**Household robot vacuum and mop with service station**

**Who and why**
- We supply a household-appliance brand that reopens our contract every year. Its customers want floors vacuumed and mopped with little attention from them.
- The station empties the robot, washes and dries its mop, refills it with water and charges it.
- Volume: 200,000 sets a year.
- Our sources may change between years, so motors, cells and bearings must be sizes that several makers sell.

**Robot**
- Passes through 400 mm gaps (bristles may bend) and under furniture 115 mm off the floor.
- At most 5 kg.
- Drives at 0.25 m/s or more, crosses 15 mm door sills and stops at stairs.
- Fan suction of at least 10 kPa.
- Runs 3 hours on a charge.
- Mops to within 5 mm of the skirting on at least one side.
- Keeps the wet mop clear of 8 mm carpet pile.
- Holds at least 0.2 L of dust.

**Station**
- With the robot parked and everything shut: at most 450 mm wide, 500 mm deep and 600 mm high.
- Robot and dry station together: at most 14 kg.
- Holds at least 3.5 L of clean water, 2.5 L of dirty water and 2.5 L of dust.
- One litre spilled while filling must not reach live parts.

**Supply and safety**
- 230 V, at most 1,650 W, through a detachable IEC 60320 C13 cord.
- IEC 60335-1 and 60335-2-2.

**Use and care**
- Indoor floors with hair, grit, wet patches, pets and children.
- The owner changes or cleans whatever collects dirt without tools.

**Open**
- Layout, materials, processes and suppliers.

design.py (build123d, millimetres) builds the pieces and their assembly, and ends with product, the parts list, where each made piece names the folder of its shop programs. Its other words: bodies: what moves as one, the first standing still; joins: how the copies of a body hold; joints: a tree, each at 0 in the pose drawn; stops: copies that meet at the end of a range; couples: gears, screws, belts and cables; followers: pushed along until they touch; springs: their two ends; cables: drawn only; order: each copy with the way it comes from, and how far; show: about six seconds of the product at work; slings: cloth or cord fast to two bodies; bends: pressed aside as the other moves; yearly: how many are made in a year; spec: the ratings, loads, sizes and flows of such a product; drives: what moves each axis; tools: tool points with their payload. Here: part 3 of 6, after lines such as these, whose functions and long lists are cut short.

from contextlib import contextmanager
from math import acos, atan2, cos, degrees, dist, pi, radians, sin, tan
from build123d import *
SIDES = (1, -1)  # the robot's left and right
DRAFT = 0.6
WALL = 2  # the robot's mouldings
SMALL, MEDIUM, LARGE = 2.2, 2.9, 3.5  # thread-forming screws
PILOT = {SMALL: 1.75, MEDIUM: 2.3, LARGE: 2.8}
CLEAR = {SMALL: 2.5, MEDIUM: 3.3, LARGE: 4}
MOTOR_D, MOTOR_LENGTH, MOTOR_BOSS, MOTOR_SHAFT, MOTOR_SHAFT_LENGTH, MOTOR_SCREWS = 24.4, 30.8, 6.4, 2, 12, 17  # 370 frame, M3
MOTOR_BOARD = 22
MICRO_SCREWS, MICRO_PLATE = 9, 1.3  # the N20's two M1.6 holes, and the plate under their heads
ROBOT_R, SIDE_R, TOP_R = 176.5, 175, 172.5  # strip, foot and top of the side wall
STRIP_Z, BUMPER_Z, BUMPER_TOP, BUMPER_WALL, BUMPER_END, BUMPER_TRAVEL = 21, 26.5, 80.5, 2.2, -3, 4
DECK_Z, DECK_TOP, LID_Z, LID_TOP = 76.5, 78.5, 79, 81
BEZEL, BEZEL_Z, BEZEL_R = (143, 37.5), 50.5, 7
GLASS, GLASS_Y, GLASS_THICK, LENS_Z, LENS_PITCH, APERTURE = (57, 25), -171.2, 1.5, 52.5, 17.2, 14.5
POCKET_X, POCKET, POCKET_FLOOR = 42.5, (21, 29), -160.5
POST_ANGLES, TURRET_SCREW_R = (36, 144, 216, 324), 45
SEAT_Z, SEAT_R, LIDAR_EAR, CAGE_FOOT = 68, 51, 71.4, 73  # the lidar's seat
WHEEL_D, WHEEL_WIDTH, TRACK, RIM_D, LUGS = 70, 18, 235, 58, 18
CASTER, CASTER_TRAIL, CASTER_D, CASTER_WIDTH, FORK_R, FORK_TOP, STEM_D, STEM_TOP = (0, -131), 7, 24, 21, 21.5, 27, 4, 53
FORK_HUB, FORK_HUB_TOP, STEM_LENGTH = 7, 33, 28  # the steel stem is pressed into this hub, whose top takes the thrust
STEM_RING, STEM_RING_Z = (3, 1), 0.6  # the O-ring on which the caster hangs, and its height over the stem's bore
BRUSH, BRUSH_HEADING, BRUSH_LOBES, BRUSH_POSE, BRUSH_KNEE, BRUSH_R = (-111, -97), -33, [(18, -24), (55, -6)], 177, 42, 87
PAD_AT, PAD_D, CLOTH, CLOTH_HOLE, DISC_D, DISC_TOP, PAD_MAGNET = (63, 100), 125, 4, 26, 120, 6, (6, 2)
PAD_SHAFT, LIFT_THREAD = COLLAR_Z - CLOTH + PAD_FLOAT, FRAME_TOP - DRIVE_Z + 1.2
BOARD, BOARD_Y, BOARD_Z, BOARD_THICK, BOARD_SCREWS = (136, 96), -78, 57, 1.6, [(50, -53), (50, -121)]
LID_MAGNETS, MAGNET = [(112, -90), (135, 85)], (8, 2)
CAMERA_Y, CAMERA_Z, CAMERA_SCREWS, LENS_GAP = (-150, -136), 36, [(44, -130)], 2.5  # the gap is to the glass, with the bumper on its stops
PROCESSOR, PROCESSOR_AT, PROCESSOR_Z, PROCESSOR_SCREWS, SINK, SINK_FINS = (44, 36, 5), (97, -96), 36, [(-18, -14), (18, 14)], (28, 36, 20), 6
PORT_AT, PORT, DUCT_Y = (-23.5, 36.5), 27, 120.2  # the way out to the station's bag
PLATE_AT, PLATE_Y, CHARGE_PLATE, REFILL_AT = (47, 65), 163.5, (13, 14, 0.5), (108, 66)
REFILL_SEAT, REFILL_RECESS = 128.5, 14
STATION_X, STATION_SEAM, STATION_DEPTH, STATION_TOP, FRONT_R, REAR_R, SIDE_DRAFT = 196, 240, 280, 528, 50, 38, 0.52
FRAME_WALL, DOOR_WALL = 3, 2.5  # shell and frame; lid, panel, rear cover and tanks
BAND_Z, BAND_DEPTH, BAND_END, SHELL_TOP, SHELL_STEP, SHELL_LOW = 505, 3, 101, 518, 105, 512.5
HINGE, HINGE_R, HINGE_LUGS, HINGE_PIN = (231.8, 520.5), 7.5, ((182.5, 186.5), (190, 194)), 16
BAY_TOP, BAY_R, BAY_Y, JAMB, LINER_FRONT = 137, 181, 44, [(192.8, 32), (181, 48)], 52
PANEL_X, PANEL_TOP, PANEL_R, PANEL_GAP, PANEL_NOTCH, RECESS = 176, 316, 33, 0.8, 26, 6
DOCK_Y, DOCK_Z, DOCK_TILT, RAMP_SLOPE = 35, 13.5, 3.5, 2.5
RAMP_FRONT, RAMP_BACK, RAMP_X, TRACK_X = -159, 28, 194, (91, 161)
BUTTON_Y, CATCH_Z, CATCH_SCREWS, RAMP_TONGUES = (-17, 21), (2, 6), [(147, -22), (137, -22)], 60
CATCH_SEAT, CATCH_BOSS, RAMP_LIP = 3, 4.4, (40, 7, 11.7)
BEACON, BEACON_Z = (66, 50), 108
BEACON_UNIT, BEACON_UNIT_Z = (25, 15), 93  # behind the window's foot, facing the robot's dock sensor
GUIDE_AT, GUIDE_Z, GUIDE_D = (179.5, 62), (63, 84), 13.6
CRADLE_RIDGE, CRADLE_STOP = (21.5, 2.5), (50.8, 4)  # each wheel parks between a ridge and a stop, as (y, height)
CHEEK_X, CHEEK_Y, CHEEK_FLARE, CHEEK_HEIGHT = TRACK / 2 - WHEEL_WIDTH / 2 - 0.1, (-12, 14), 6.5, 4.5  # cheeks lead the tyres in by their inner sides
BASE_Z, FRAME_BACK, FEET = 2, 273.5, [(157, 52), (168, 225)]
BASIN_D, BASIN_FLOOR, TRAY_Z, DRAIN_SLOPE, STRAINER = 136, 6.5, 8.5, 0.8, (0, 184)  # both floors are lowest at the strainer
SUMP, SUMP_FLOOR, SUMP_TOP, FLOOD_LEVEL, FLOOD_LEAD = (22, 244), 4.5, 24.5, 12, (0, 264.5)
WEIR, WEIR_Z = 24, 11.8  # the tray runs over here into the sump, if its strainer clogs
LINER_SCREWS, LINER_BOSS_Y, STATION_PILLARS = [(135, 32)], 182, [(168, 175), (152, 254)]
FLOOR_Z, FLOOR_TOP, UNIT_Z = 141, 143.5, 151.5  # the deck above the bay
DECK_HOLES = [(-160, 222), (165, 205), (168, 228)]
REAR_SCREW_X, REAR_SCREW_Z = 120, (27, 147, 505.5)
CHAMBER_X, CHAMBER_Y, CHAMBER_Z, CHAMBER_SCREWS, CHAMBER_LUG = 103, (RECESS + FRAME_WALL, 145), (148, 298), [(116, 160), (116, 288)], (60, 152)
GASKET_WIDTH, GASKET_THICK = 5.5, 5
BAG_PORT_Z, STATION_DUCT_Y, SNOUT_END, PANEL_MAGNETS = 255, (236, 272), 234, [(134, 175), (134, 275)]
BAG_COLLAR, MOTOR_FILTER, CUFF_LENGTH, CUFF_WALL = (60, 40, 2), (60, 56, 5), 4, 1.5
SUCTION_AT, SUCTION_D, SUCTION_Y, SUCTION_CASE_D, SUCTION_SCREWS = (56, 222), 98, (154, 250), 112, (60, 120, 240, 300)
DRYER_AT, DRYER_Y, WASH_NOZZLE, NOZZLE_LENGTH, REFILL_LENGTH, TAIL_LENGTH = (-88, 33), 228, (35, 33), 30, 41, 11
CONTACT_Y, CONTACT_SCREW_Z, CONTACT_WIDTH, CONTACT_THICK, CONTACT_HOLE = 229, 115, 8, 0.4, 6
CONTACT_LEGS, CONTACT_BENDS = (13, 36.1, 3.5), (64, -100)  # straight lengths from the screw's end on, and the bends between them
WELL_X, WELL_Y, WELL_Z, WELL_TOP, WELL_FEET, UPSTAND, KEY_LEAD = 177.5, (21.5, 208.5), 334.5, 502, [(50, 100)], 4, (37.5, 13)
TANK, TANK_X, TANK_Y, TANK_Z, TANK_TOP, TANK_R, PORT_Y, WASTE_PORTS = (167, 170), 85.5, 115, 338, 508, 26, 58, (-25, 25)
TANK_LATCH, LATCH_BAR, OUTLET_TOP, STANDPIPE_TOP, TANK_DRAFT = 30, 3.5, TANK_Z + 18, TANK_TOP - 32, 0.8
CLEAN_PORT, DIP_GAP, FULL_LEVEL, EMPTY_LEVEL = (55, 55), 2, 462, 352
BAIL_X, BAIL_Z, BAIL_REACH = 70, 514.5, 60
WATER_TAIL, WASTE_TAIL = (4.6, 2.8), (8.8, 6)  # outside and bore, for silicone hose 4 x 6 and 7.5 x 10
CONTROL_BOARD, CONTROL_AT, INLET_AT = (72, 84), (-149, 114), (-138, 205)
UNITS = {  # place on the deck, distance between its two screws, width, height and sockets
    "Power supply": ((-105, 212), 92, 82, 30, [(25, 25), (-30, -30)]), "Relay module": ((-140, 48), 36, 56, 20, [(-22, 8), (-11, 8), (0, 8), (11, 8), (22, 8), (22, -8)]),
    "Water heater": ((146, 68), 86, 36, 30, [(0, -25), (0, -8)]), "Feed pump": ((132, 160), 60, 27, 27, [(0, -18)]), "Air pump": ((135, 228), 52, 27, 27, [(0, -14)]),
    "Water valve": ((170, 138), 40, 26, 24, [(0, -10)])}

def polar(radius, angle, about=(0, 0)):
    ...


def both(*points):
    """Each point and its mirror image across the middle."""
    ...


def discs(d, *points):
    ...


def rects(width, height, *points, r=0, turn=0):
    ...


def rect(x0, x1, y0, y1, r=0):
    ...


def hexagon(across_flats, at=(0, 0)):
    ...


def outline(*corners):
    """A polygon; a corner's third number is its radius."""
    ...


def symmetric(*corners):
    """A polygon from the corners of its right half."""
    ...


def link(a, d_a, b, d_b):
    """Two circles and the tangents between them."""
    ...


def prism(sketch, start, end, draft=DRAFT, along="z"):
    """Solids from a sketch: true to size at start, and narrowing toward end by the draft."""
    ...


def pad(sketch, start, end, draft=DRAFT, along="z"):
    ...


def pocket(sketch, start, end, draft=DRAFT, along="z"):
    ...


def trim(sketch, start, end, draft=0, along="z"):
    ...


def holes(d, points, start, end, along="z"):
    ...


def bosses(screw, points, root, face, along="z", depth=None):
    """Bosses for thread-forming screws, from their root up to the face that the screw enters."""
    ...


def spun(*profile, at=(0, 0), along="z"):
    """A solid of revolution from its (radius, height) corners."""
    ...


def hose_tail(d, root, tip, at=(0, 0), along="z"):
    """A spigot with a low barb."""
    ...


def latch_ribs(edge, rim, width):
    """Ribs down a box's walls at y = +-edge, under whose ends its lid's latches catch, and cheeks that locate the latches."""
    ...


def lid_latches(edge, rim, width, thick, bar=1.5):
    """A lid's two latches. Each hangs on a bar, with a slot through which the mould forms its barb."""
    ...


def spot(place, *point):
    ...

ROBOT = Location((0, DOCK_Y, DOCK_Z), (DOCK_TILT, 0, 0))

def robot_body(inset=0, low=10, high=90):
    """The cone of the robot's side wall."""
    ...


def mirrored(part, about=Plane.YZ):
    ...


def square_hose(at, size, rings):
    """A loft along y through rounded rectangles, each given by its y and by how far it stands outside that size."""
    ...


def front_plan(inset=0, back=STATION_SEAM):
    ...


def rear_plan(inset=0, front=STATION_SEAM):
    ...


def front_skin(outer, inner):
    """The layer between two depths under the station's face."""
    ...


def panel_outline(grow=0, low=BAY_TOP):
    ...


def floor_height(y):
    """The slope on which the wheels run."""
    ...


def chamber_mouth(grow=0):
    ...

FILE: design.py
def make_front_panel():
    with BuildPart() as panel:
        add(prism(panel_outline(-PANEL_GAP), -5, 30, 0, "y")[0] & front_skin(0, DOOR_WALL))
        pocket(rects(15, 2.4, (0, PANEL_TOP - 10), r=1.1), 0, 0.5, 0, "y")
        pocket(rects(PANEL_NOTCH, 3, (0, PANEL_TOP), r=1), -1, RECESS, 0, "y")
        pad(discs(MAGNET[0] + 3, *both(*PANEL_MAGNETS)), DOOR_WALL, RECESS, 1, "y")
        holes(MAGNET[0] + 0.05, both(*PANEL_MAGNETS), RECESS - MAGNET[1], RECESS, "y")
        pad(rects(1.5, 70, *both((40, CHAMBER_Z[0] + 45), (85, CHAMBER_Z[0] + 45))), DOOR_WALL, DOOR_WALL + 2, 0, "y")  # ribs to which the drawer is welded
        pad(rects(2 * CHAMBER_X - 10, 1.5, (0, DRAWER_Z[1] + 0.75), (0, 266)), DOOR_WALL, DOOR_WALL + 6, DRAFT, "y")  # against the suction; the lower one locates the drawer
    return panel.part


def lid_profile(inset):
    """The lid seen from the side, before it is cut thinner over the band: of one depth, and round about the hinge."""
    (y, z), radius = HINGE, HINGE_R - inset
    return rect(-5, y, z - HINGE_R - 5 * inset, z + radius) + discs(2 * radius, HINGE)


def make_station_lid():
    (y, z), drop = HINGE, SHELL_TOP + 0.4
    with BuildPart() as lid:
        pad(front_plan(-0.1, y + 10), z - HINGE_R, STATION_TOP, 0.8)
        chamfer([edge for edge in lid.edges().group_by(Axis.Z)[-1] if edge.center().Y < y], 1)
        trim(lid_profile(0), -210, 210, along="x")
        add(prism(front_plan(DOOR_WALL, y + 10), z - 10, STATION_TOP, 0.8)[0] & prism(lid_profile(DOOR_WALL) + rect(y, y + 20, z - 20, z), -210, 210, 0, "x")[0],
            mode=Mode.SUBTRACT)
        pocket(outline((-5, drop), (SHELL_STEP + 1, drop, 2), (SHELL_STEP + 4.2, z - 10), (-5, z - 10)), -210, 210, 0, "x")
        # Hinge and ribs
        pocket([rect(side * (inner - 0.5), side * (outer + 0.3), y - 4.2, y + 10) for inner, outer in HINGE_LUGS for side in SIDES], z - 1, STATION_TOP, 0)
        (_, first), (second, last) = HINGE_LUGS
        cheek = discs(8, HINGE) + rect(y - 4, y + 4, z, z + 6)
        for side in SIDES:
            pad(cheek, side * (last + 0.3), side * (last + 2.5), 0, "x")
            pad(cheek + outline((y, z - 4), (y, z + 6), (y - 36, z + 6), (y - 8, z - 4)), side * (first + 0.3), side * (second - 0.5), 0, "x")  # between the lugs, with a gusset
        holes(3.2, [HINGE], -210, 210, "x")
        pad(rects(1.4, 190, (0, 115), *both((60, 115), (120, 115))) + rects(340, 1.4, (0, 60), (0, 170)), STATION_TOP - DOOR_WALL, STATION_TOP - DOOR_WALL - 3, 0)
    return lid.part


REAR_SCREWS = both(*[(REAR_SCREW_X, z) for z in REAR_SCREW_Z])


def make_rear_cover():
    inside = STATION_DEPTH - DOOR_WALL
    slope = lambda inset: outline((STATION_SEAM - 10, 0), (STATION_DEPTH + 5, 0), (STATION_DEPTH + 5, STATION_TOP - inset - 0.47), (STATION_SEAM - 10, STATION_TOP - inset + 0.1))
    with BuildPart() as cover:
        add(prism(rear_plan(), 1, STATION_TOP + 1, 0)[0] & prism(slope(0), -210, 210, 0, "x")[0])
        add(prism(rear_plan(DOOR_WALL, STATION_SEAM - 5), 0, STATION_TOP, 0)[0] & prism(slope(DOOR_WALL), -210, 210, 0, "x")[0], mode=Mode.SUBTRACT)
        for side in SIDES:
            tongue = prism(rect(side * (STATION_X - 2.5), side * 210, 30, 480), STATION_DEPTH, STATION_SEAM - 4, DRAFT, "y")[0]  # it locates the shell
            add(tongue & prism(rear_plan(1) + front_plan(FRAME_WALL + 0.1, STATION_SEAM + 1), 0, STATION_TOP, 0)[0])
            lug = link(HINGE, 7, (STATION_DEPTH + 5, HINGE[1]), 8.2) + rect(STATION_SEAM + 0.5, STATION_DEPTH + 5, HINGE[1], STATION_TOP - 1.5)  # tied to the top wall
            add([prism(lug, side * inner, side * outer, 0, "x")[0] & prism(rear_plan(1, 200), 500, STATION_TOP, 0)[0] for inner, outer in HINGE_LUGS])
        holes(2.97, [HINGE], -HINGE_LUGS[1][1], HINGE_LUGS[1][1], "x")
        hood = rects(40, 44, INLET_AT, r=4) - rects(36, 50, (INLET_AT[0], INLET_AT[1] - 5), r=2)
        pad(hood, inside + 1, inside - 30, DRAFT, "y")  # roofs the inlet's live tabs
        pad(rects(24, 1.6, *[(PORT_AT[0], z) for z in (110, 210)]), inside + 1, STATION_DUCT_Y[1] + 0.2, DRAFT, "y")  # keep the duct on its cuffs
        pad(discs(13, *REAR_SCREWS), inside, FRAME_BACK + 0.5, 3, "y")
        pocket(discs(8, *REAR_SCREWS), STATION_DEPTH, FRAME_BACK + 3, 3, "y")
        vents = rects(70, 3, *[(SUCTION_AT[0], SUCTION_AT[1] + 7 * k) for k in range(-5, 6)], *[(DRYER_AT[0] + 20, 50 + 7 * k) for k in range(5)], r=1.4)
        pocket([vents, discs(CLEAR[LARGE], *REAR_SCREWS), rects(27.4, 31.4, (INLET_AT[0], INLET_AT[1]), r=1)], FRAME_BACK, STATION_DEPTH, 0, "y")
    return cover.part


def bay_plan(radius):
    return discs(2 * radius, (0, BAY_Y))


def liner_profile(inset, below=0):
    """Seen from the side: the roof falls toward the back, and the foot stands on the base's slope."""
    roof = lambda y: BAY_TOP + 0.2 + FRAME_WALL - inset - (y - LINER_FRONT) * tan(radians(DRAFT))
    return outline((0, floor_height(0) - below), (300, floor_height(300) - below), (300, roof(300)), (0, roof(0)))


STATION_PORT = spot(ROBOT, PORT_AT[0], SIDE_R, PORT_AT[1])[::2]
REFILL_TIP = spot(ROBOT, REFILL_AT[0], REFILL_SEAT - 2, REFILL_AT[1])  # it enters the valve's throat
WASH_TIPS = both((WASH_NOZZLE[0], 202, WASH_NOZZLE[1]))
DRYER_SCREWS = [(DRYER_AT[0] + side * 18, DRYER_AT[1] + 19) for side in SIDES]


def guide_notches():
    return prism([rect(side * 170, side * 190, 0, GUIDE_Z[1] + 5) for side in SIDES], LINER_FRONT, GUIDE_AT[1] + GUIDE_D / 2 + 1, DRAFT, "y")


def make_bay_liner():
    outside = BAY_R + FRAME_WALL
    hood = lambda inset: outline((86 + 1.5 * inset, 70 + inset), (134 - inset, 70 + inset), (128 - inset, 101 - inset / 2),
                                 (119 - inset / 2, 109 - inset, 3), (92 + inset, 109 - inset, 3))
    with BuildPart() as liner:
        pad(bay_plan(outside) & rect(-200, 200, LINER_FRONT, 300), 0, FLOOR_Z, 0)
        pad(symmetric((outside - 0.5, RECESS + 3.5, 41), (outside - 0.5, LINER_FRONT + 1)), BAY_TOP - 1, FLOOR_Z, 0)
        trim(liner_profile(0), -200, 200, along="x")
        # Tubes and bosses behind the wall
        behind = prism([rects(PORT + 5, PORT + 5, STATION_PORT, r=4)], SNOUT_END, 200, -DRAFT, "y") + prism(rects(50, 16, DRYER_AT, r=3), DRYER_Y, 160, -DRAFT, "y")
        behind += prism(discs(12, *both(WASH_NOZZLE)), WASH_TIPS[0][1] + NOZZLE_LENGTH - 2, 210, -DRAFT, "y") + prism(discs(7, *both(*LINER_SCREWS)),
                                                                                                                    LINER_BOSS_Y, 150, -DRAFT, "y")
        behind += prism(discs(6.2, *DRYER_SCREWS), DRYER_Y, 170, -DRAFT, "y") + prism(discs(8, *both((PLATE_AT[0], CONTACT_SCREW_Z))), CONTACT_Y, 210, -DRAFT, "y")
        add(behind)
        add(prism(bay_plan(BAY_R) + rect(-200, 200, 0, LINER_FRONT), 0, FLOOR_Z, 0)[0] & prism(liner_profile(FRAME_WALL, 1), -200, 200, 0, "x")[0], mode=Mode.SUBTRACT)
        # The refill nozzle's hood, hollow from behind
        add(prism(hood(0), 215, 140, 1, "y")[0] & prism(bay_plan(BAY_R + 1) - bay_plan(BAY_R - 5), 0, FLOOR_Z, 0)[0])
        add(prism(hood(2.2), 215, 140, 1, "y")[0] - prism(bay_plan(BAY_R - 2.8), 0, FLOOR_Z, 0)[0], mode=Mode.SUBTRACT)
        add(prism(discs(12, REFILL_TIP[::2]), REFILL_TIP[1] + REFILL_LENGTH - 2, 170, -DRAFT, "y")[0] - prism(bay_plan(BAY_R - 4), 0, FLOOR_Z, 0)[0])
        add(prism(rects(PORT + 5, PORT + 5, STATION_PORT, r=4), 226, 216.5, DRAFT, "y")[0] & prism(bay_plan(BAY_R + 1), 0, FLOOR_Z, 0)[0])
        pocket(rects(PORT + 0.4, PORT + 0.4, STATION_PORT, r=1.7), SNOUT_END, 222, DRAFT, "y")
        pocket(rects(PORT + 0.15, PORT + 0.15, STATION_PORT, r=1.6), 222, 210, -DRAFT, "y")
        pocket(rects(3.6, 12, *[(DRYER_AT[0] + 5.2 * k, DRYER_AT[1]) for k in range(-4, 5)], r=1.4), DRYER_Y, 160, DRAFT, "y")  # deep slots keep fingers and spray from the dryer
        for (x, y, z), length in zip((REFILL_TIP, *WASH_TIPS), (REFILL_LENGTH, NOZZLE_LENGTH, NOZZLE_LENGTH)):
            pocket(discs(8, (x, z)), y + length - 2, y, DRAFT, "y")
        pocket([rects(*BEACON, (0, BEACON_Z), r=1), rects(CONTACT_WIDTH + 1.5, 15, *both((PLATE_AT[0], 98.5)), r=1)], 200, 232, 0, "y")
        add([solid & prism(bay_plan(BAY_R + 0.8), 0, FLOOR_Z, 0)[0] for solid in prism(rects(22, 26, *both((PLATE_AT[0], 94)), r=1), 200, 232, 0, "y")], mode=Mode.SUBTRACT)
        holes(PILOT[LARGE], both(*LINER_SCREWS), LINER_BOSS_Y, LINER_BOSS_Y - 12, "y")
        holes(PILOT[MEDIUM], DRYER_SCREWS, DRYER_Y, DRYER_Y - 9, "y")
        holes(PILOT[SMALL], both((PLATE_AT[0], CONTACT_SCREW_Z)), CONTACT_Y, CONTACT_Y - 7.5, "y")
        add(guide_notches(), mode=Mode.SUBTRACT)
    return liner.part


def make_beacon_window():
    layer = lambda inner, outer: prism(bay_plan(outer) - bay_plan(inner), 0, FLOOR_Z, 0)[0]
    with BuildPart() as window:
        add([prism(rects(BEACON[0] - 0.3, BEACON[1] - 0.3, (0, BEACON_Z), r=1), 200, 240, 0, "y")[0] & layer(BAY_R, BAY_R + FRAME_WALL + 0.5),
             prism(rects(BEACON[0] + 4, BEACON[1] + 3, (0, BEACON_Z), r=2), 200, 240, 0, "y")[0] & layer(BAY_R + FRAME_WALL, BAY_R + FRAME_WALL + 1.2)])
        pad(rects(BEACON_UNIT[0] + 3, BEACON_UNIT[1] + 3, (0, BEACON_UNIT_Z)) - rects(*BEACON_UNIT, (0, BEACON_UNIT_Z)), BAY_Y + BAY_R + 1.5, BAY_Y + BAY_R + 6, DRAFT, "y")  # the beacon's seat
    return window.part


def ramp_solids(inset):
    """The middle, the two wheel tracks and the two wings, each from its side view."""
    front, back, low = RAMP_FRONT - 5, LINER_FRONT + 5, -5
    top = lambda y, under=0: (y, floor_height(y) - under - inset)
    middle = [top(front, 2.4), top(-10, 2.4), top(RAMP_BACK), top(back)]
    track = [top(front, 2.4), top(RAMP_FRONT + 4, 2.4), (*top(-140), 60), top(back)]
    wing = [top(front, 2.4), top(-125, 2.5), (*top(-45, 2.3), 100), (RAMP_BACK, 16.5 - inset), (back, 18.5 - inset)]
    strip = lambda points, x0, x1: prism(outline((front, low), *points, (back, low)), x0, x1, 0, "x")[0]
    return [strip(middle, -TRACK_X[0] - inset, TRACK_X[0] + inset), *[strip(track, side * (TRACK_X[0] + inset), side * (TRACK_X[1] - inset)) for side in SIDES],
            *[strip(wing, side * (TRACK_X[1] - inset), side * 200) for side in SIDES]]


def ramp_shoulders(inset):
    """What the facets along the ramp's sides take off."""
    along = Plane((0, 0, floor_height(0) - 2.8 - 1.17 * inset), x_dir=(1, 0, 0), z_dir=(0, *polar(1, 180 + RAMP_SLOPE)))
    return [solid.moved(along.location) for side in SIDES for solid in prism(outline((side * (RAMP_X - 21), 12), (side * (RAMP_X + 9), -6),
                                                                                     (side * (RAMP_X + 9), 12)), -60, 90, 0)]


def on_slope(*corners):
    """A side view from the y of its corners and their heights over the wheels' slope."""
    return outline(*[(y, floor_height(y) + height, *rest) for y, height, *rest in corners])


def cheeks(front, back):
    """Ribs along the tyres' inner sides, which flare toward the front."""
    (mouth, knee), solids = CHEEK_Y, []
    side_view = on_slope((mouth, -1), (mouth, 0.5), (mouth + 8, CHEEK_HEIGHT, 4), (CRADLE_STOP[0], CHEEK_HEIGHT), (CRADLE_STOP[0], -1)) & rect(front, back, 0, 30)
    for side in SIDES:
        edge = [(CHEEK_X - CHEEK_FLARE, mouth), (CHEEK_X, knee), (CHEEK_X, CRADLE_STOP[0])]
        plan = outline(*[(side * x, y) for x, y in edge], *[(side * (x - 2.4), y) for x, y in edge[::-1]])
        solids.append(prism(plan, DOCK_Z - 4, 30)[0] & prism(side_view, -200, 200, 0, "x")[0])
    return solids


def tyre_ribs(side_view):
    """Four ribs along each tyre's track."""
    ribs = rects(2.4, 100, *both(*[(TRACK / 2 + k * (WHEEL_WIDTH - 4) / 6, DOCK_Y) for k in (-3, -1, 1, 3)]))
    return [rib & prism(side_view, -200, 200, 0, "x")[0] for rib in prism(ribs, DOCK_Z - 4, 30)]


def make_ramp():
    notch = 170.3
    plan = symmetric((RAMP_X - 3.5, RAMP_FRONT, 22), (RAMP_X, JAMB[0][1] - 2.2), (BAY_R - 0.3, JAMB[1][1] - 0.2),
                     (BAY_R - 0.3, LINER_FRONT), (notch, LINER_FRONT), (notch, RAMP_BACK - 0.2))
    hollow = symmetric((RAMP_X - 5.5, RAMP_FRONT + 14, 10), (RAMP_X - 2.2, JAMB[0][1] - 3), (BAY_R - 2.3, JAMB[1][1] - 1),
                       (BAY_R - 2.3, LINER_FRONT - 2), (notch + 2, LINER_FRONT - 2), (notch + 2, RAMP_BACK - 2.4))
    with BuildPart() as inside:
        add(ramp_solids(2.3))
        trim(hollow, 0, 25, DRAFT)
        add(ramp_shoulders(2), mode=Mode.SUBTRACT)
    with BuildPart() as ramp:
        add(ramp_solids(0))
        trim(plan, 0, 25, DRAFT)
        add(ramp_shoulders(0), mode=Mode.SUBTRACT)
        add(inside.part, mode=Mode.SUBTRACT)
        for y in range(-60, 21, 8):  # grip for the tyres
            start = TRACK_X[0] + 4 if y < CHEEK_Y[0] else TRACK / 2 + WHEEL_WIDTH / 2 + 2
            pocket([rect(side * start, side * (TRACK_X[1] - 4), y - 1, y + 1) for side in SIDES], floor_height(y) - 0.5, 20, 0)
        # The ridges hold the parked robot with 6 N against the 5 of contacts, seal and slope, and its drives climb them
        crest, height = CRADLE_RIDGE
        add(cheeks(CHEEK_Y[0], RAMP_BACK - 0.5) + tyre_ribs(on_slope((crest - 13, -1), (crest - 13, 0), (crest, height, 2), (RAMP_BACK - 0.5, 0.1), (RAMP_BACK - 0.5, -1))))
        for side in SIDES:
            pocket(button_outline(0.4, -1), side * (RAMP_X - 4), side * 200, 0, "x")
        # Ribs, tongues and the catches' bosses
        ribs = rects(1.5, 167, *both((20, -57), (60, -57), (108, -57), (126, -57))) + rects(360, 1.5, (0, -45), (0, -95))
        add([rib for solid in prism(ribs, 14, 0, 0.5) for part in ramp_solids(1) for rib in (solid & part).solids()])
        pad(rects(30, 11, *both((RAMP_TONGUES, RAMP_BACK + 4)), r=1), 7.5, 10.4, 0)
        pad(discs(5.5, *both(*CATCH_SCREWS)), floor_height(CATCH_SCREWS[0][1]) - 1.5, CATCH_BOSS, 0)
        holes(PILOT[SMALL], both(*CATCH_SCREWS), CATCH_BOSS, CATCH_SEAT + 7)
        pad(rect(-RAMP_LIP[0] / 2, RAMP_LIP[0] / 2, RAMP_BACK - 1, RAMP_BACK + RAMP_LIP[1]), RAMP_LIP[2], floor_height(RAMP_BACK - 1), 0)  # hangs on the base
        pocket(rects(12, 6, *both((156, RAMP_BACK))), 0, CATCH_Z[1] + 0.5, 0)
    return ramp.part


def button_outline(grow=0, low=CATCH_Z[0]):
    (front, back) = BUTTON_Y
    return outline((front - grow, low), (back + grow, low), (back + grow, 13 + grow, 2.5 + grow), (front - grow, 9.2 + grow, 2 + grow))


def make_right_catch():
    """Pressing the button bends the arm and draws the barb in."""
    (low, high), wall = CATCH_Z, RAMP_BACK + FRAME_WALL + 0.1
    (x, y), (far, _) = CATCH_SCREWS
    with BuildPart() as catch:
        pad(button_outline(), RAMP_X - 2.8, RAMP_X + 0.6, 0, "x")
        trim(rect(RAMP_X - 2.7, RAMP_X + 0.5, BUTTON_Y[0] + 0.05, BUTTON_Y[1] - 0.05), low, 15, DRAFT)
        pad(outline((RAMP_X - 2, 6), (RAMP_X - 2, 12), (159.9, 12), (159.9, wall), (161.6, wall), (161.6, wall + 0.8), (158.5, wall + 5.5), (156.8, wall + 5.5),
                    (156.8, 12), (x + 3, 12), (x + 3, y + 4.2), (far - 4.2, y + 4.2, 2), (far - 4.2, y - 4.2, 2), (x + 5, y - 4.2, 2), (x + 5, 6)), low, high, 0)
        holes(CLEAR[SMALL], CATCH_SCREWS, low, high)
        holes(4.6, CATCH_SCREWS, low, CATCH_SEAT)
        holes(5.6, CATCH_SCREWS, CATCH_BOSS, high)
    return catch.part


def make_left_catch():
    return mirrored(make_right_catch())


def make_guide_roller():
    with BuildPart() as roller:
        add(spun((2.85, GUIDE_Z[0]), (GUIDE_D / 2 - 0.15, GUIDE_Z[0]), (GUIDE_D / 2, sum(GUIDE_Z) / 2),
                 (GUIDE_D / 2 - 0.15, GUIDE_Z[1]), (2.85, GUIDE_Z[1]), (2.72, sum(GUIDE_Z) / 2)))
    return roller.part


# ---------------------------------------------------------------- the station's frame

def slope_block(under):
    return prism(outline((0, -5), (300, -5), (300, floor_height(300) - under), (0, floor_height(0) - under)), -200, 200, 0, "x")[0]


def basin_outline(d):
    return link((PAD_AT[0], DOCK_Y + PAD_AT[1]), d, (-PAD_AT[0], DOCK_Y + PAD_AT[1]), d)


def sump_outline(grow):
    """The pit that leads from under the strainer to the pick-up."""
    return rects(24 + 2 * grow, 76 + 2 * grow, (SUMP[0], SUMP[1] - 26), r=5 + grow) + discs(32 + 2 * grow, STRAINER)


def drain_height(low, at):
    return low + (dist(at, STRAINER) - 10) * tan(radians(DRAIN_SLOPE))


def above_drain(low):
    """All above a floor that falls to that height at the strainer."""
    return spun((0, low), (10, low), (170, drain_height(low, (170, STRAINER[1]))), (170, 40), (0, 40), at=STRAINER).rotate(Axis((*STRAINER, 0), (0, 0, 1)), 90)


SUMP_SCREWS = [(SUMP[0] + side * 18, SUMP[1]) for side in SIDES]


def rear_bosses(z, root):
    """Bosses for the rear cover's screws, on a piece that is drawn upward."""
    sketch = [discs(7.4, at) + rect(at[0] - 3.7, at[0] + 3.7, root, z) for at in both((REAR_SCREW_X, z))]
    pad(sketch, FRAME_BACK - 12, FRAME_BACK + 0.5, 0, "y")
    holes(PILOT[LARGE], both((REAR_SCREW_X, z)), FRAME_BACK - 11, FRAME_BACK + 1, "y")


def screw_lugs(points, face, root):
    """Lugs with a notch, for screws that lie along y."""
    for x, z in points:
        pad(rect(x - 8, x + 8, face, face + 3), root, z + 5)
        pocket(link((x, z), CLEAR[LARGE], (x, z + 8), CLEAR[LARGE] + 0.3), face - 1, face + 4, 0, "y")


def make_station_base():
    plan = lambda inset: symmetric((170 - inset, RAMP_BACK + inset), (170 - inset, LINER_FRONT + 0.3 + inset),
                                   (193.2 - inset, LINER_FRONT + 0.3 + inset), (194 - inset, FRAME_BACK - inset, 35 - inset))
    guides = both(GUIDE_AT)
    with BuildPart() as base:
        add(prism(plan(0), BASE_Z, 30)[0] & slope_block(0))
        add(prism(plan(FRAME_WALL), BASE_Z, 30)[0] & slope_block(FRAME_WALL), mode=Mode.SUBTRACT)
        under = [prism(basin_outline(BASIN_D + 2 * FRAME_WALL), BASE_Z, 30, -2)[0] & above_drain(BASIN_FLOOR - 2.5), *prism(sump_outline(FRAME_WALL), BASE_Z, 30, -2)]
        under += prism([rects(1.6, 240, *both((150, 151))), rects(1.6, 38, *both((TRACK / 2, 48), (40, 48))), rects(384, 1.6, (0, 222)) - rects(30, 9, (SUMP[0], 222))],
                       BASE_Z, 30, -0.5)
        under += prism(discs(22, *both(*FEET)), BASE_Z, 30, -1)
        add([solid & slope_block(1) for solid in under])
        pocket(discs(17, *both(*FEET)), BASE_Z + FRAME_WALL, 30, -1)
        add(prism(basin_outline(BASIN_D), SUMP_FLOOR, 30, -2)[0] & above_drain(BASIN_FLOOR), mode=Mode.SUBTRACT)
        pocket(sump_outline(0), SUMP_FLOOR, 30, -2)
        pad(discs(8.4, FLOOD_LEAD), floor_height(FLOOD_LEAD[1]) - FRAME_WALL - 1, floor_height(FLOOD_LEAD[1]) + 2)
        holes(5, [FLOOD_LEAD], BASE_Z, 30)
        crest, height = CRADLE_STOP
        add(cheeks(RAMP_BACK + 0.5, crest) + tyre_ribs(on_slope((crest - 8.3, -1), (crest - 8.3, 0), (crest, height, 2), (crest + 5, 0), (crest + 5, -1))))
        for x, y in both(*STATION_PILLARS):
            pad(discs(15, (x, y)), floor_height(y) - 2, FLOOR_Z - 12)
            pad(discs(7.4, (x, y)), FLOOR_Z - 12, FLOOR_Z)
            pocket(discs(11.4, (x, y)), BASE_Z, FLOOR_Z - 14.5)
        holes(PILOT[LARGE], both(*STATION_PILLARS), FLOOR_Z - 12, FLOOR_Z)
        pad([rects(2.4, 14, *guides), discs(5.4, *guides)], GUIDE_Z[0] - 0.3, floor_height(GUIDE_AT[1]) - 1.5, -0.5)
        pad(discs(5.3, *guides), GUIDE_Z[0] - 0.3, GUIDE_Z[1] + 0.3, 0)
        pocket(discs(3, *guides), floor_height(GUIDE_AT[1]) - FRAME_WALL - 1, GUIDE_Z[0] - 25, 0.5)
        holes(PILOT[SMALL], guides, GUIDE_Z[1] - 8, GUIDE_Z[1] + 1)
        screw_lugs(both(*LINER_SCREWS), LINER_BOSS_Y, floor_height(LINER_BOSS_Y) - 1)
        pad(discs(6.2, *SUMP_SCREWS), SUMP_TOP, SUMP_TOP - 10, 0)
        holes(PILOT[MEDIUM], SUMP_SCREWS, SUMP_TOP, SUMP_TOP - 8.5)
        rear_bosses(REAR_SCREW_Z[0], floor_height(FRAME_BACK) - 1.5)
        pocket(rects(RAMP_LIP[0] + 0.4, 2 * RAMP_LIP[1] + 0.6, (0, RAMP_BACK)), RAMP_LIP[2] - 0.1, 20, 0)
        for width, x, top in ((30.2, RAMP_TONGUES, 10.5), (10, 155, CATCH_Z[1] + 0.5)):  # the ramp's tongues and catches
            pocket(rects(width, 2 * FRAME_WALL + 1, *both((x, RAMP_BACK))), BASE_Z, top, 0)
    return base.part


def tray_blank():
    return prism(basin_outline(BASIN_D - 0.2), TRAY_Z - 1, 30, -2)[0]


def tray_weir():
    return prism(rects(WEIR, 10, (SUMP[0], DOCK_Y + PAD_AT[1] + BASIN_D / 2)), WEIR_Z, 30, -2)[0]


def make_wash_tray():
    under_pads = Solid.make_box(400, 400, 40, Plane((-200, -100, -40.4))).moved(ROBOT)  # the ribs press 0.8 into the cloths
    centres, floor = both((PAD_AT[0], DOCK_Y + PAD_AT[1])), TRAY_Z + WALL
    with BuildPart() as tray:
        add(tray_blank() & slope_block(0.3) & above_drain(TRAY_Z))
        add(prism(basin_outline(BASIN_D - 4.2), TRAY_Z + 1, 30, -2)[0] & above_drain(floor), mode=Mode.SUBTRACT)
        ribs = [rects(42, 2.2, polar(38, 120 * k + 90, centre), turn=120 * k + 90, r=1) for centre in centres for k in range(3)]
        add([rib & under_pads & above_drain(TRAY_Z + 1) for rib in prism(ribs, TRAY_Z + 1, 26, 1)])
        for foot in both((100, 105), (100, 165), (25, 90), (45, 185)):
            pad(discs(4, foot), drain_height(TRAY_Z + 1, foot), drain_height(BASIN_FLOOR, foot) + 0.02, 2)
        pad(discs(29, STRAINER), TRAY_Z + 1, TRAY_Z - 1, 0)
        holes(26, [STRAINER], floor - 1.3, floor + 1)  # the strainer lies below the floor
        holes(22, [STRAINER], TRAY_Z - 1, floor)
        add(tray_weir(), mode=Mode.SUBTRACT)
    return tray.part


def make_strainer():
    seat = TRAY_Z + WALL - 1.3
    with BuildPart() as strainer:
        add(spun((0, seat - 3), (10.7, seat - 3), (10.85, seat), (12.8, seat), (12.8, seat + 1.2), (9.6, seat + 1.2), (9.4, seat - 1.8), (0, seat - 1.8)))
        holes(1.8, [(0, 0), *[polar(3.6, 60 * k) for k in range(6)], *[polar(7.2, 30 * k) for k in range(12)]], seat - 4, seat)
    return strainer.part


def make_sump_cover():
    with BuildPart() as cover:
        pad(rects(44, 26, SUMP, r=4), SUMP_TOP, SUMP_TOP + WALL, 0)
        pad(discs(WASTE_TAIL[0] + 1.2, SUMP), SUMP_TOP, SUMP_FLOOR + 1)
        add(hose_tail(WASTE_TAIL[0], SUMP_TOP + WALL, SUMP_TOP + WALL + TAIL_LENGTH, SUMP))
        pocket(discs(WASTE_TAIL[1], SUMP), SUMP_TOP + WALL + TAIL_LENGTH, SUMP_FLOOR + 1, -DRAFT)
        holes(CLEAR[MEDIUM], SUMP_SCREWS, SUMP_TOP, SUMP_TOP + WALL)
    return cover.part


def make_nozzle(length=NOZZLE_LENGTH, tip=((0.9, 0), (2.8, 0), (3.55, 3))):
    shoulder = length - 2
    with BuildPart() as nozzle:
        add(spun((0, 0), *tip[1:], (3.88, shoulder - 7), (3.97, shoulder), (6, shoulder), (6, length), (0, length)))
        add(hose_tail(WATER_TAIL[0], length, length + TAIL_LENGTH))
        add(spun((0, 0), tip[0], (WATER_TAIL[1] / 2, length + TAIL_LENGTH), (0, length + TAIL_LENGTH)), mode=Mode.SUBTRACT)
    return nozzle.part


def make_refill_nozzle():
    """Its long cone seals in the valve's throat over 4 of travel."""
    return make_nozzle(REFILL_LENGTH, ((0.7, 0), (1.6, 0), (2.1, 6), (3.4, 16)))


PORT_SEAL_FOLD = 214.5


def make_port_seal():
    """It sits on the liner's snout. Its fold, 0.8 thick, lets the robot's skirt push the lip back with under 2 N."""
    rings = lambda wall: [(y, grow + wall) for y, grow in ((220, 2.35), (216.5, 2.3), (PORT_SEAL_FOLD, 6), (211.5, 0.3), (195, 0))]
    with BuildPart() as seal:
        add(square_hose(STATION_PORT, (PORT, PORT), rings(1.8)))
        add(square_hose(STATION_PORT, (PORT, PORT), rings(0)), mode=Mode.SUBTRACT)
        add(robot_body(0.6).moved(ROBOT), mode=Mode.SUBTRACT)
    return seal.part


def make_charging_contact():
    """Its foot lies on z = 0 along +x; the leg folds down."""
    thick, radius, point, heading, walls = CONTACT_THICK, 4 * CONTACT_THICK, (0, CONTACT_THICK / 2), 0, []
    for length, turn in zip(CONTACT_LEGS, (*CONTACT_BENDS, 0)):
        end = polar(length, heading, point)
        walls.append(outline(*[polar(thick / 2, heading + side, at) for at, side in ((point, 90), (point, -90), (end, -90), (end, 90))]))
        if turn:
            way = -1 if turn > 0 else 1
            centre = polar(radius + thick / 2, heading + way * 90, end)
            fan = outline(centre, *[polar(10, heading - way * 90 - turn * k / 2, centre) for k in range(3)])
            walls.append((discs(2 * (radius + thick), centre) - discs(2 * radius, centre)) & fan)
            point, heading = polar(radius + thick / 2, heading - way * 90 - turn, centre), heading - turn
    with BuildPart() as contact:
        pad(walls, -CONTACT_WIDTH / 2, CONTACT_WIDTH / 2, 0, "y")
        holes(CLEAR[SMALL], [(CONTACT_HOLE, 0)], 0, thick)
    return contact.part


def unit_screws(unit):
    (x, y), apart, *_ = UNITS[unit]
    return [(x, y + side * apart / 2) for side in SIDES]


CONTROL_SCREWS = [(CONTROL_AT[0] + a * (CONTROL_BOARD[0] / 2 - 4), CONTROL_AT[1] + b * (CONTROL_BOARD[1] / 2 - 4)) for a in SIDES for b in SIDES]


def make_station_deck():
    plan = lambda inset: symmetric((192.3 - inset, 12 + inset, 47 - inset), (193.5 - inset, FRAME_BACK - inset, 35 - inset))
    notch = lambda grow: rect(PORT_AT[0] - 21 - grow, 40 + grow, STATION_DUCT_Y[0] - 4 - grow, 300)
    with BuildPart() as deck:
        pad(plan(0) - notch(0), FLOOR_Z, FLOOR_TOP, 0)
        pad((plan(0) - plan(WALL)) - rect(-125, 125, 0, 300), FLOOR_TOP, FLOOR_TOP + 6)
        pad([rects(WALL, 140, (-CHAMBER_X - 5.5, 92)), rects(WALL, 100, (-52, 215)), rects(WALL, 130, (CHAMBER_X + 7, 87))],
            FLOOR_TOP, FLOOR_TOP + 12)  # keep water from the electrics
        pad(rects(20, 3, *both((60, LINER_FRONT + 1.5), (150, LINER_FRONT + 1.5))), FLOOR_Z, BAY_TOP + 0.2 + FRAME_WALL, 0)  # rests on the liner
        bosses(MEDIUM, [at for unit in UNITS for at in unit_screws(unit)] + CONTROL_SCREWS, FLOOR_TOP, UNIT_Z, depth=9)
        screw_lugs(both(CHAMBER_LUG), CHAMBER_Y[1] + 12, FLOOR_TOP)
        rear_bosses(REAR_SCREW_Z[1], FLOOR_Z + 1)
        pocket([discs(CLEAR[LARGE], *both(*STATION_PILLARS)), discs(18, *DECK_HOLES)], FLOOR_Z, FLOOR_TOP, 0)
    return deck.part


SUCTION_BOSSES = [polar(SUCTION_CASE_D / 2 + 6, angle, SUCTION_AT) for angle in SUCTION_SCREWS]
BAG_PORT = (PORT_AT[0], BAG_PORT_Z)
DRAWER_X, DRAWER_Y, DRAWER_Z = CHAMBER_X - 3.2, (DOOR_WALL + 2, CHAMBER_Y[1] - 8), (CHAMBER_Z[0] + 1.5, CHAMBER_Z[0] + 85)
COLLAR_Y = DRAWER_Y[1] + 0.2


def make_bag_chamber():
    front, back = CHAMBER_Y
    rear = back + FRAME_WALL
    with BuildPart() as chamber:
        pad(chamber_mouth(FRAME_WALL), front, rear, 0.55, "y")
        pad(chamber_mouth(GASKET_WIDTH) - chamber_mouth(), front, RECESS, 0, "y")  # the rim on which the panel's gasket lies
        pad(rect(-122, 122, CHAMBER_Z[0] - 4, CHAMBER_Z[1] + 6, r=6), front, front + FRAME_WALL, 0, "y")
        pocket(chamber_mouth(), front, back, 0.55, "y")
        bosses(LARGE, both(*CHAMBER_SCREWS), front + FRAME_WALL, front + 12, "y")
        holes(PILOT[LARGE], both(*CHAMBER_SCREWS), front, front + 12, "y")
        bosses(LARGE, both(CHAMBER_LUG) + SUCTION_BOSSES, back + 0.5, back + 12, "y", depth=11.5)
        add(spun((0, back), (16.5, back), (16.3, back - 10), (14.2, back - 18), (0, back - 18), at=BAG_PORT, along="y"))  # its cone leads into the bag's collar
        for side in SIDES:  # these ribs centre the drawer
            pad(outline((side * CHAMBER_X, 60), (side * (DRAWER_X + 0.5), 110), (side * (DRAWER_X + 0.2), back), (side * CHAMBER_X, back)), DRAWER_Z[1] - 5, DRAWER_Z[1] - 3, 0)
        width, height, thick = MOTOR_FILTER
        pad(rects(width + 2.6, height + 2.6, SUCTION_AT, r=3.3) - rects(width - 0.6, height - 0.6, SUCTION_AT, r=1.7), back, back - thick + 1, DRAFT, "y")  # holds the motor filter
        pad(rects(PORT + 5, PORT + 5, BAG_PORT, r=4), rear + 8, rear, -DRAFT, "y")
        pocket(discs(PORT, BAG_PORT), rear, back - 18, 1, "y")
        pocket(rects(PORT + 0.6, PORT + 0.6, BAG_PORT, r=1.8), rear, rear + 8, -1, "y")
        pocket(rects(50, 4, *[(SUCTION_AT[0], SUCTION_AT[1] + 7 * k) for k in range(-3, 4)], r=1.5), back, rear, 0, "y")  # grille to the fan
    return chamber.part


def make_motor_filter():
    """Open-cell foam, which keeps spilled dirt out of the motor."""
    with BuildPart() as foam:
        pad(rects(*MOTOR_FILTER[:2], r=2), 0, MOTOR_FILTER[2], 0)
    return foam.part

def make_bag_drawer():
    with BuildPart() as drawer:
        pad(rect(-DRAWER_X, DRAWER_X, *DRAWER_Y, r=5), DRAWER_Z[1], DRAWER_Z[0], 1)
        pocket(rect(WALL - DRAWER_X, DRAWER_X - WALL, DRAWER_Y[0] + WALL, DRAWER_Y[1] - WALL, r=3), DRAWER_Z[1], DRAWER_Z[0] + WALL, 1)
        pad(rects(1.4, 4, *both((40, DRAWER_Y[0] + 2), (85, DRAWER_Y[0] + 2))) & rect(-200, 200, DRAWER_Y[0], DRAWER_Y[0] + 1.8), DRAWER_Z[1], DRAWER_Z[0], 0)
        pocket(symmetric((34, DRAWER_Z[0] + 40, 5), (38, DRAWER_Z[1] + 1)).moved(Location((SUCTION_AT[0], 0))), DRAWER_Y[1] - 5, DRAWER_Y[1] + 1, 0, "y")  # air way
        # The bag's collar slides down two rails onto their sills.
        (width, height, thick), x, wall = BAG_COLLAR, BAG_PORT[0], DRAWER_Y[1] - WALL
        for side in SIDES:
            rail = rect(x + side * (width / 2 - 7.5), x + side * (width / 2 + 2.6), wall, COLLAR_Y + thick + 2.1)
            pad(rail, DRAWER_Z[1], BAG_PORT_Z + height / 2)
            pocket(rect(x, x + side * (width / 2 + 0.1), COLLAR_Y - 0.05, COLLAR_Y + thick + 0.05), BAG_PORT_Z - height / 2, BAG_PORT_Z + height / 2, -DRAFT)
    return drawer.part


def make_panel_gasket():
    with BuildPart() as gasket:
        pad(chamber_mouth(GASKET_WIDTH) - chamber_mouth(0.5), DOOR_WALL, DOOR_WALL + GASKET_THICK, 0, "y")
    return gasket.part


CUFFS = [(PORT_AT[0], SNOUT_END - CUFF_LENGTH, STATION_PORT[1]), (PORT_AT[0], CHAMBER_Y[1] + FRAME_WALL + 8 - CUFF_LENGTH, BAG_PORT_Z)]


def make_duct_cuff():
    """It seals the duct on a snout, so that the duct pulls off for clearing once the rear cover is off. Its flange lies before y = 0."""
    snout = PORT + 5
    with BuildPart() as cuff:
        pad(rects(snout + 2 * CUFF_WALL + 0.2, snout + 2 * CUFF_WALL + 0.2, r=0.5), 0, CUFF_LENGTH, 0, "y")
        pad(rects(snout + 7, snout + 7, r=2), -1.5, 0, 0, "y")
        pocket(rects(snout - 0.3, snout - 0.3, r=3.9), -1.5, CUFF_LENGTH, 0, "y")
    return cuff.part


def duct_half(side):
    """The way of the dirt from the port up to the bag. Its seam is the plane x = 0, where a tongue on the right half enters a rebate in the left."""
    (near, far), low, high, half = STATION_DUCT_Y, STATION_PORT[1], BAG_PORT_Z, PORT / 2 + 2.5 + CUFF_WALL
    lower, upper = CUFFS[0][1], CUFFS[1][1]
    way = lambda wall: outline((lower - 2 * (wall == 0), low - half - wall),
                               (far - WALL + wall, low - half - wall, 24 + wall), (far - WALL + wall, high + half + wall, 24 + wall),
                               (upper - 2 * (wall == 0), high + half + wall), (upper - 2 * (wall == 0), high - half - wall),
                               (near + WALL - wall, high - half - wall, 5 - wall), (near + WALL - wall, low + half + wall, 3 - wall),
                               (lower - 2 * (wall == 0), low + half + wall))
    with BuildPart() as duct:
        pad(way(WALL), 0, side * (half + WALL), 0.5, "x")
        pocket(way(0), 0, side * half, 0.5, "x")
        (pad if side > 0 else pocket)(way(1 - 0.08 * side) - way(0), 0, -1.2, 0, "x")
    return duct.part


def make_right_duct_half():
    return duct_half(1)


def make_left_duct_half():
    return duct_half(-1)


def make_suction_case():
    flange, end = CHAMBER_Y[1] + 12, SUCTION_Y[1] + 6
    with BuildPart() as case:
        pad(discs(SUCTION_CASE_D + 2, SUCTION_AT), flange, end + FRAME_WALL, 0.55, "y")
        pad([link(SUCTION_AT, 20, at, 10) for at in SUCTION_BOSSES], flange, flange + FRAME_WALL, 0, "y")
        pocket(discs(SUCTION_CASE_D - 3, SUCTION_AT), flange, end, 0.55, "y")
        pocket([discs(CLEAR[LARGE], *SUCTION_BOSSES)], flange, flange + FRAME_WALL, 0, "y")
        pocket(rects(56, 4, *[(SUCTION_AT[0], SUCTION_AT[1] + 7 * k) for k in range(-3, 4)], r=1.5) + discs(11, (SUCTION_AT[0], SUCTION_AT[1] - 32)),
               end, end + FRAME_WALL, 0, "y")
    return case.part


def make_suction_mount():
    """A rubber cup at each end of the fan; the front one's bead seals it to the chamber."""
    radius = SUCTION_D / 2
    with BuildPart() as mount:
        add(spun((38, 0), (40, 0), (41, -1), (43, -1), (44, 0), (radius + 5.2, 0), (radius + 5.4, 22), (radius - 0.4, 22), (radius - 0.4, 6), (38, 6)))
    return mount.part


WELL_PORTS = [(CLEAN_PORT[0] - TANK_X, TANK_Y + CLEAN_PORT[1]), *[(TANK_X + x, TANK_Y + PORT_Y) for x in WASTE_PORTS]]


def make_tank_well():
    floor, flange = WELL_Z + FRAME_WALL, WELL_TOP - FRAME_WALL
    feet, chamber_top = both(*WELL_FEET), CHAMBER_Z[1] + FRAME_WALL - 0.7
    with BuildPart() as well:
        pad(symmetric((192.4, 3.4, 46.8), (194, FRAME_BACK, 35)), flange, WELL_TOP, 0)
        pad(rect(-WELL_X, WELL_X, *WELL_Y, r=30), flange, WELL_Z, TANK_DRAFT)
        pad(discs(30, *feet), WELL_Z, chamber_top, 3)
        pocket(rect(FRAME_WALL - WELL_X, WELL_X - FRAME_WALL, WELL_Y[0] + FRAME_WALL, WELL_Y[1] - FRAME_WALL, r=30 - FRAME_WALL), WELL_TOP, floor, TANK_DRAFT)
        pocket(discs(25.2, *feet), floor, chamber_top + FRAME_WALL, 3)
        pad(rects(2, 150, (0, TANK_Y)), floor, floor + 15)
        pad(rects(2, 90, *both((TANK_X - 60, TANK_Y), (TANK_X + 60, TANK_Y))), floor, TANK_Z, 0)
        pad(discs(10.2, *WELL_PORTS), floor, floor + 10)
        pocket(discs(6.6, *WELL_PORTS), floor + 10, floor)
        for at, (outside, inside) in zip(WELL_PORTS, (WATER_TAIL, WASTE_TAIL, WATER_TAIL)):
            add(hose_tail(outside, WELL_Z, WELL_Z - TAIL_LENGTH, at))
            pocket(discs(inside, at), WELL_Z - TAIL_LENGTH, floor, -DRAFT)
        # An upstand round the flange, and a collar round the key's lead, turn spilled water into the well, which holds 1.5 L beside the tanks.
        rim = lambda inset: symmetric((125 - inset / 6, 7 + inset), (172 - inset * 0.7, 22 + inset * 0.85), (185.5 - inset, 66), (190 - inset, 110), (190 - inset, FRAME_BACK - 1.5 - inset, 32 - inset))
        pad(rim(0) - rim(WALL) + discs(11, KEY_LEAD), WELL_TOP, WELL_TOP + UPSTAND)
        rear_bosses(REAR_SCREW_Z[2], WELL_TOP - 1)
        pocket(discs(7, KEY_LEAD), flange, WELL_TOP + UPSTAND, -DRAFT)
    return well.part


def make_tank_seal():
    with BuildPart() as seal:
        add(spun((4.8, 0), (7.3, 0), (8, 4), (7.1, 9), (4.7, 9)))
    return seal.part


def tank(ports, top, vented=False):
    """A tank about its own middle, with a pipe up to top over each port."""
    wall = DOOR_WALL
    with BuildPart() as body:
        pad(rects(*TANK, r=TANK_R), TANK_TOP, TANK_Z, TANK_DRAFT)
        add(latch_ribs(TANK[1] / 2, TANK_TOP, TANK_LATCH))
        pocket(rects(TANK[0] - 2 * wall, TANK[1] - 2 * wall, r=TANK_R - wall), TANK_TOP, TANK_Z + wall, TANK_DRAFT)
        pad(discs(19, *ports), TANK_Z + 1, top)
        pocket(discs(15, *ports), TANK_Z, top)
        if vented:  # a notch lets air past the gasket
            pocket(rects(2.4, 8, (40, TANK[1] / 2 - 1)), TANK_TOP, TANK_TOP - 6, 2)
    return body.part


def make_clean_tank():
    return tank([CLEAN_PORT], OUTLET_TOP, vented=True)


def make_waste_tank():
    return tank([(x, PORT_Y) for x in WASTE_PORTS], STANDPIPE_TOP)


def make_tank_lid():
    """The handle's lugs stand by the latches, which carry the full tank."""
    top = TANK_TOP + WALL
    with BuildPart() as lid:
        pad(rects(*TANK, r=TANK_R), TANK_TOP, top, 0)
        pad(rects(TANK[0] - 8, TANK[1] - 8, r=TANK_R - 4) - rects(TANK[0] - 11.6, TANK[1] - 11.6, r=TANK_R - 5.8), TANK_TOP, TANK_TOP - 7)
        ribs = rects(1.5, TANK[1] - 10, (0, 0), *both((40, 0))) + rects(TANK[0] - 10, 1.5, *[(0, y) for y in (-40, 0, 40)])
        pad(ribs, TANK_TOP, TANK_TOP - 10)  # against the waste tank's 80 mbar of vacuum
        add(lid_latches(TANK[1] / 2, TANK_TOP, TANK_LATCH, LATCH_BAR, LATCH_BAR))
        for side in SIDES:
            pad(discs(8, (0, BAIL_Z)) + rect(-4, 4, top - 1, BAIL_Z), side * (BAIL_X + 0.3), side * (BAIL_X + 4.3), 0, "y")
        holes(2.97, [(0, BAIL_Z)], -80, 80, "y")
        pad(rects(2, 12, *both((BAIL_REACH - 5, 0))), top, BAIL_Z - 2, 0)  # the handle lies on these
    return lid.part


def make_tank_gasket():
    with BuildPart() as gasket:
        pad(rects(TANK[0] - 4.2, TANK[1] - 4.2, r=TANK_R - 2.1) - rects(TANK[0] - 8.2, TANK[1] - 8.2, r=TANK_R - 4.1), TANK_TOP - 4, TANK_TOP, 0)
    return gasket.part


def make_tank_handle():
    with BuildPart() as handle:
        pad(symmetric((BAIL_X, -BAIL_REACH, 20), (BAIL_X, 0)) - symmetric((BAIL_X - 6, 10 - BAIL_REACH, 14), (BAIL_X - 6, 1)), BAIL_Z - 2, BAIL_Z + 2, 0)
        for side in SIDES:
            pad(discs(7, (0, BAIL_Z)), side * (BAIL_X - 6), side * BAIL_X, 0, "x")
        holes(3.2, [(0, BAIL_Z)], -80, 80, "x")
    return handle.part


# ---------------------------------------------------------------- circuit boards

def make_main_board():
    with BuildPart() as board:
        pad(rects(*BOARD, r=3) - discs(3.2, *[(x, y - BOARD_Y) for x, y in both(*BOARD_SCREWS)]), 0, BOARD_THICK, 0)
    return board.part


def sink_section():
    """The corners of the heat sink's extruded profile."""
    width, _, height = SINK
    fin, base = 1.5, 3
    pitch = (width - fin) / (SINK_FINS - 1)
    fins = [(width / 2 - k * pitch - inward, z) for k in range(SINK_FINS) for inward, z in ((0, base), (0, height), (fin, height), (fin, base))]
    return [(-width / 2, 0), (width / 2, 0), *fins[1:-1]]


def make_heat_sink():
    with BuildPart() as sink:
        pad(outline(*sink_section()), -SINK[1] / 2, SINK[1] / 2, 0, "y")
    return sink.part


def make_control_board():
    with BuildPart() as board:
        pad(rects(*CONTROL_BOARD, r=2) - discs(3.2, *[(x - CONTROL_AT[0], y - CONTROL_AT[1]) for x, y in CONTROL_SCREWS]), 0, BOARD_THICK, 0)
    return board.part



def turned(*profile):
    with BuildPart() as part:
        add(spun(*profile))
    return part.part


def ring(outer, inner, height):
    return turned((inner / 2, 0), (outer / 2, 0), (outer / 2, height), (inner / 2, height))


def tapping_screw(d, length):
    head, high = 1.9 * d, 0.83 * d
    return turned((0, -length), (0.1 * d, -length), (d / 2, 0.8 * d - length), (d / 2, 0), (head / 2, 0), (head / 2, 0.58 * high), (head / 3, high), (0, high))


def machine_screw(length):
    """ISO 7045 M3"""
    return turned((0, -length), (1.15, -length), (1.5, 0.36 - length), (1.5, 0), (2.8, 0), (2.8, 1.1), (1.6, 2.4), (0, 2.4))


def make_micro_screw():
    """ISO 7046 M1.6 x 3, from the top of its head"""
    return turned((0, -3), (0.6, -3), (0.8, -2.8), (0.8, -0.7), (1.5, 0), (0, 0))


def make_brush_screw():
    """M3 x 8, with a flat head for the fingers."""
    # Its knurl isn't drawn
    return turned((0, -8), (1.15, -8), (1.5, -7.64), (1.5, 0), (6, 0), (6, 2.5), (0, 2.5))


def make_caster_stem():
    """Its O-ring rests on the chassis, and squeezes through the bore when the owner pulls the caster out."""
    radius, groove = STEM_D / 2, STEM_RING[0] / 2
    return turned((0, -STEM_LENGTH), (radius - 0.5, -STEM_LENGTH), (radius, 1 - STEM_LENGTH), (radius, -0.3), (groove, -0.3), (groove, 1.3),
                  (radius, 1.3), (radius, 1.5), (radius - 0.5, 2), (0, 2))


def o_ring(bore_d, cord):
    with BuildPart() as seal:
        Torus((bore_d + cord) / 2, cord / 2)
    return seal.part


def dowel(d, length):
    # ISO 2338; its knurl isn't drawn
    return turned((0, 0), (0.4 * d, 0), (d / 2, 0.1 * d), (d / 2, length - 0.1 * d), (0.4 * d, length), (0, length))


def headed_pin(d, length):
    """From under its head, with a long point that finds its way through the bores."""
    # Its knurl isn't drawn
    return turned((0, -length), (0.3 * d, -length), (d / 2, 0.25 * d - length), (d / 2, 0), (0.8 * d, 0), (0.8 * d, 0.8), (0, 0.8))


def make_lift_nut():
    with BuildPart() as nut:
        pad(hexagon(5.5) - discs(3), 0, 2.4, 0)
    return nut.part


def make_motor(encoder=False):
    """370 frame: its face on z = 0, the can below."""
    back = -MOTOR_LENGTH
    with BuildPart() as motor:
        add(spun((0, back), (MOTOR_D / 2 - 0.4, back), (MOTOR_D / 2 - 0.4, back + 3), (MOTOR_D / 2, back + 3), (MOTOR_D / 2, 0, 0.9), (MOTOR_BOSS / 2, 0), (MOTOR_BOSS / 2, 1.7),
                 (MOTOR_SHAFT / 2 + 0.02, 1.7), (MOTOR_SHAFT / 2 + 0.02, -8), (0, -8)))
        holes(3, [(0, side * MOTOR_SCREWS / 2) for side in SIDES], 0, -3)
        pad([discs(6.4), rects(0.5, 2.4, *both((9, 0)))], back, back - 1, 0)  # bearing and tags
        pad(discs(MOTOR_BOARD), back - 1, back - 2, 0)  # suppressor board, which takes the leads
        if encoder:
            pad(discs(13), back - 2, back - 5, 0)  # Hall sensor and eight-pole magnet disc
    return motor.part


def make_wheel_motor():
    return make_motor(encoder=True)


def make_motor_shaft():
    return turned((0, -7.9), (MOTOR_SHAFT / 2, -7.9), (MOTOR_SHAFT / 2, MOTOR_SHAFT_LENGTH - 0.2), (MOTOR_SHAFT / 2 - 0.2, MOTOR_SHAFT_LENGTH), (0, MOTOR_SHAFT_LENGTH))


def micro_gear_motor(length, tabs):
    """12 x 10 gearbox: its face on z = 0, the motor below."""
    with BuildPart() as motor:
        pad(rects(12, 10), 0, -9, 0)
        pad(discs(12) & rects(12, 10), -9, -length, 0)
        pad(rects(0.3, 1.5, *both((4, 0))), -length, -length - tabs, 0)
        pad(discs(4), 0, 0.8, 0)
        holes(3.04, [(0, 0)], 1, -4)
        holes(1.6, both((MICRO_SCREWS / 2, 0)), 0, -2.3)
    return motor.part


def make_swing_motor():
    with BuildPart() as motor:
        add(micro_gear_motor(24, 2))
        pad(rects(12, 10), -26, -27, 0)  # Hall sensors and magnet disc
        pad(discs(9), -27, -29.5, 0)
    return motor.part


def make_swing_shaft():
    with BuildPart() as shaft:
        pad(discs(3), -3.9, 10, 0)
        pocket(rect(-2, 2, 1, 2), 1.1, 10, 0)
    return shaft.part


def make_lift_motor():
    return micro_gear_motor(18.5, 1)


def make_lift_screw():
    return turned((0, -3.9), (1.5, -3.9), (1.5, LIFT_THREAD - 0.3), (1.2, LIFT_THREAD), (0, LIFT_THREAD))


def make_bristle_tuft():
    """As the floor bends it."""
    with BuildPart() as tuft:
        pad(outline((BRUSH_KNEE - 6, 7), (61, 0, 30), (BRUSH_R, 0), (BRUSH_R, 0.6), (BRUSH_R - 7, 3), (62, 3, 30), (BRUSH_KNEE - 6, 10)), -1.5, 1.5, 0, "y")
    return tuft.part


def make_lidar_base():
    with BuildPart() as base:
        add(spun((0, SEAT_Z + 0.2), (33, SEAT_Z + 0.2), (33, LID_TOP - 1), (5.05, LID_TOP - 1), (5.05, SEAT_Z + 3), (0, SEAT_Z + 3)))
        pad(discs(2 * TURRET_SCREW_R + 8) - discs(20) - rect(-12, 12, -60, -32), LIDAR_EAR, CAGE_FOOT, 0)
        pad(link((0, 20), 20, (0, 38), 20), SEAT_Z + 0.2, DECK_TOP - 0.5, 0)  # motor and belt
        pad(rects(10, 5, (0, -34)), SEAT_Z + 1, SEAT_Z + 6, 0)  # socket
        holes(CLEAR[MEDIUM], [polar(TURRET_SCREW_R, angle) for angle in POST_ANGLES], LIDAR_EAR, LID_Z)
    return base.part


def make_lidar_head():
    with BuildPart() as head:
        add(spun((0, SEAT_Z + 3.1), (5, SEAT_Z + 3.1), (5, LID_TOP - 0.7), (29.5, LID_TOP - 0.7), (29, 98, 2), (0, 98)))
        pocket([rects(13, 6, (-10, 85.5), r=1.5), rects(8, 6, (12, 85.5), r=1.5)], -35, -23, 0, "y")  # laser and receiver
    return head.part


def make_camera_module():
    front, back = CAMERA_Y
    with BuildPart() as camera:
        pad(rects(108, 30, (0, CAMERA_Z + 15), r=3), front, back, 0, "y")
        pad([link((x, y), 8, (x, back - 3), 8) - discs(CLEAR[MEDIUM], (x, y)) for x, y in both(*CAMERA_SCREWS)], CAMERA_Z, CAMERA_Z + WALL, 0)
        tip = GLASS_Y + GLASS_THICK + BUMPER_TRAVEL + LENS_GAP
        for k in (-1, 0, 1):
            add(spun((0, front), (6.2, front), (6.2, tip + 3), (5, tip + 3), (5, tip), (4.4, tip), (3, tip + 1.5), (2.4, tip + 1.5),
                     (1.5, tip + 0.7), (0, tip + 0.4), at=(k * LENS_PITCH, LENS_Z), along="y"))
        pad(rects(5, 14, *both((POCKET_X, BEZEL_Z)), r=1), front, front - 2.5, 0, "y")  # line lasers
    return camera.part
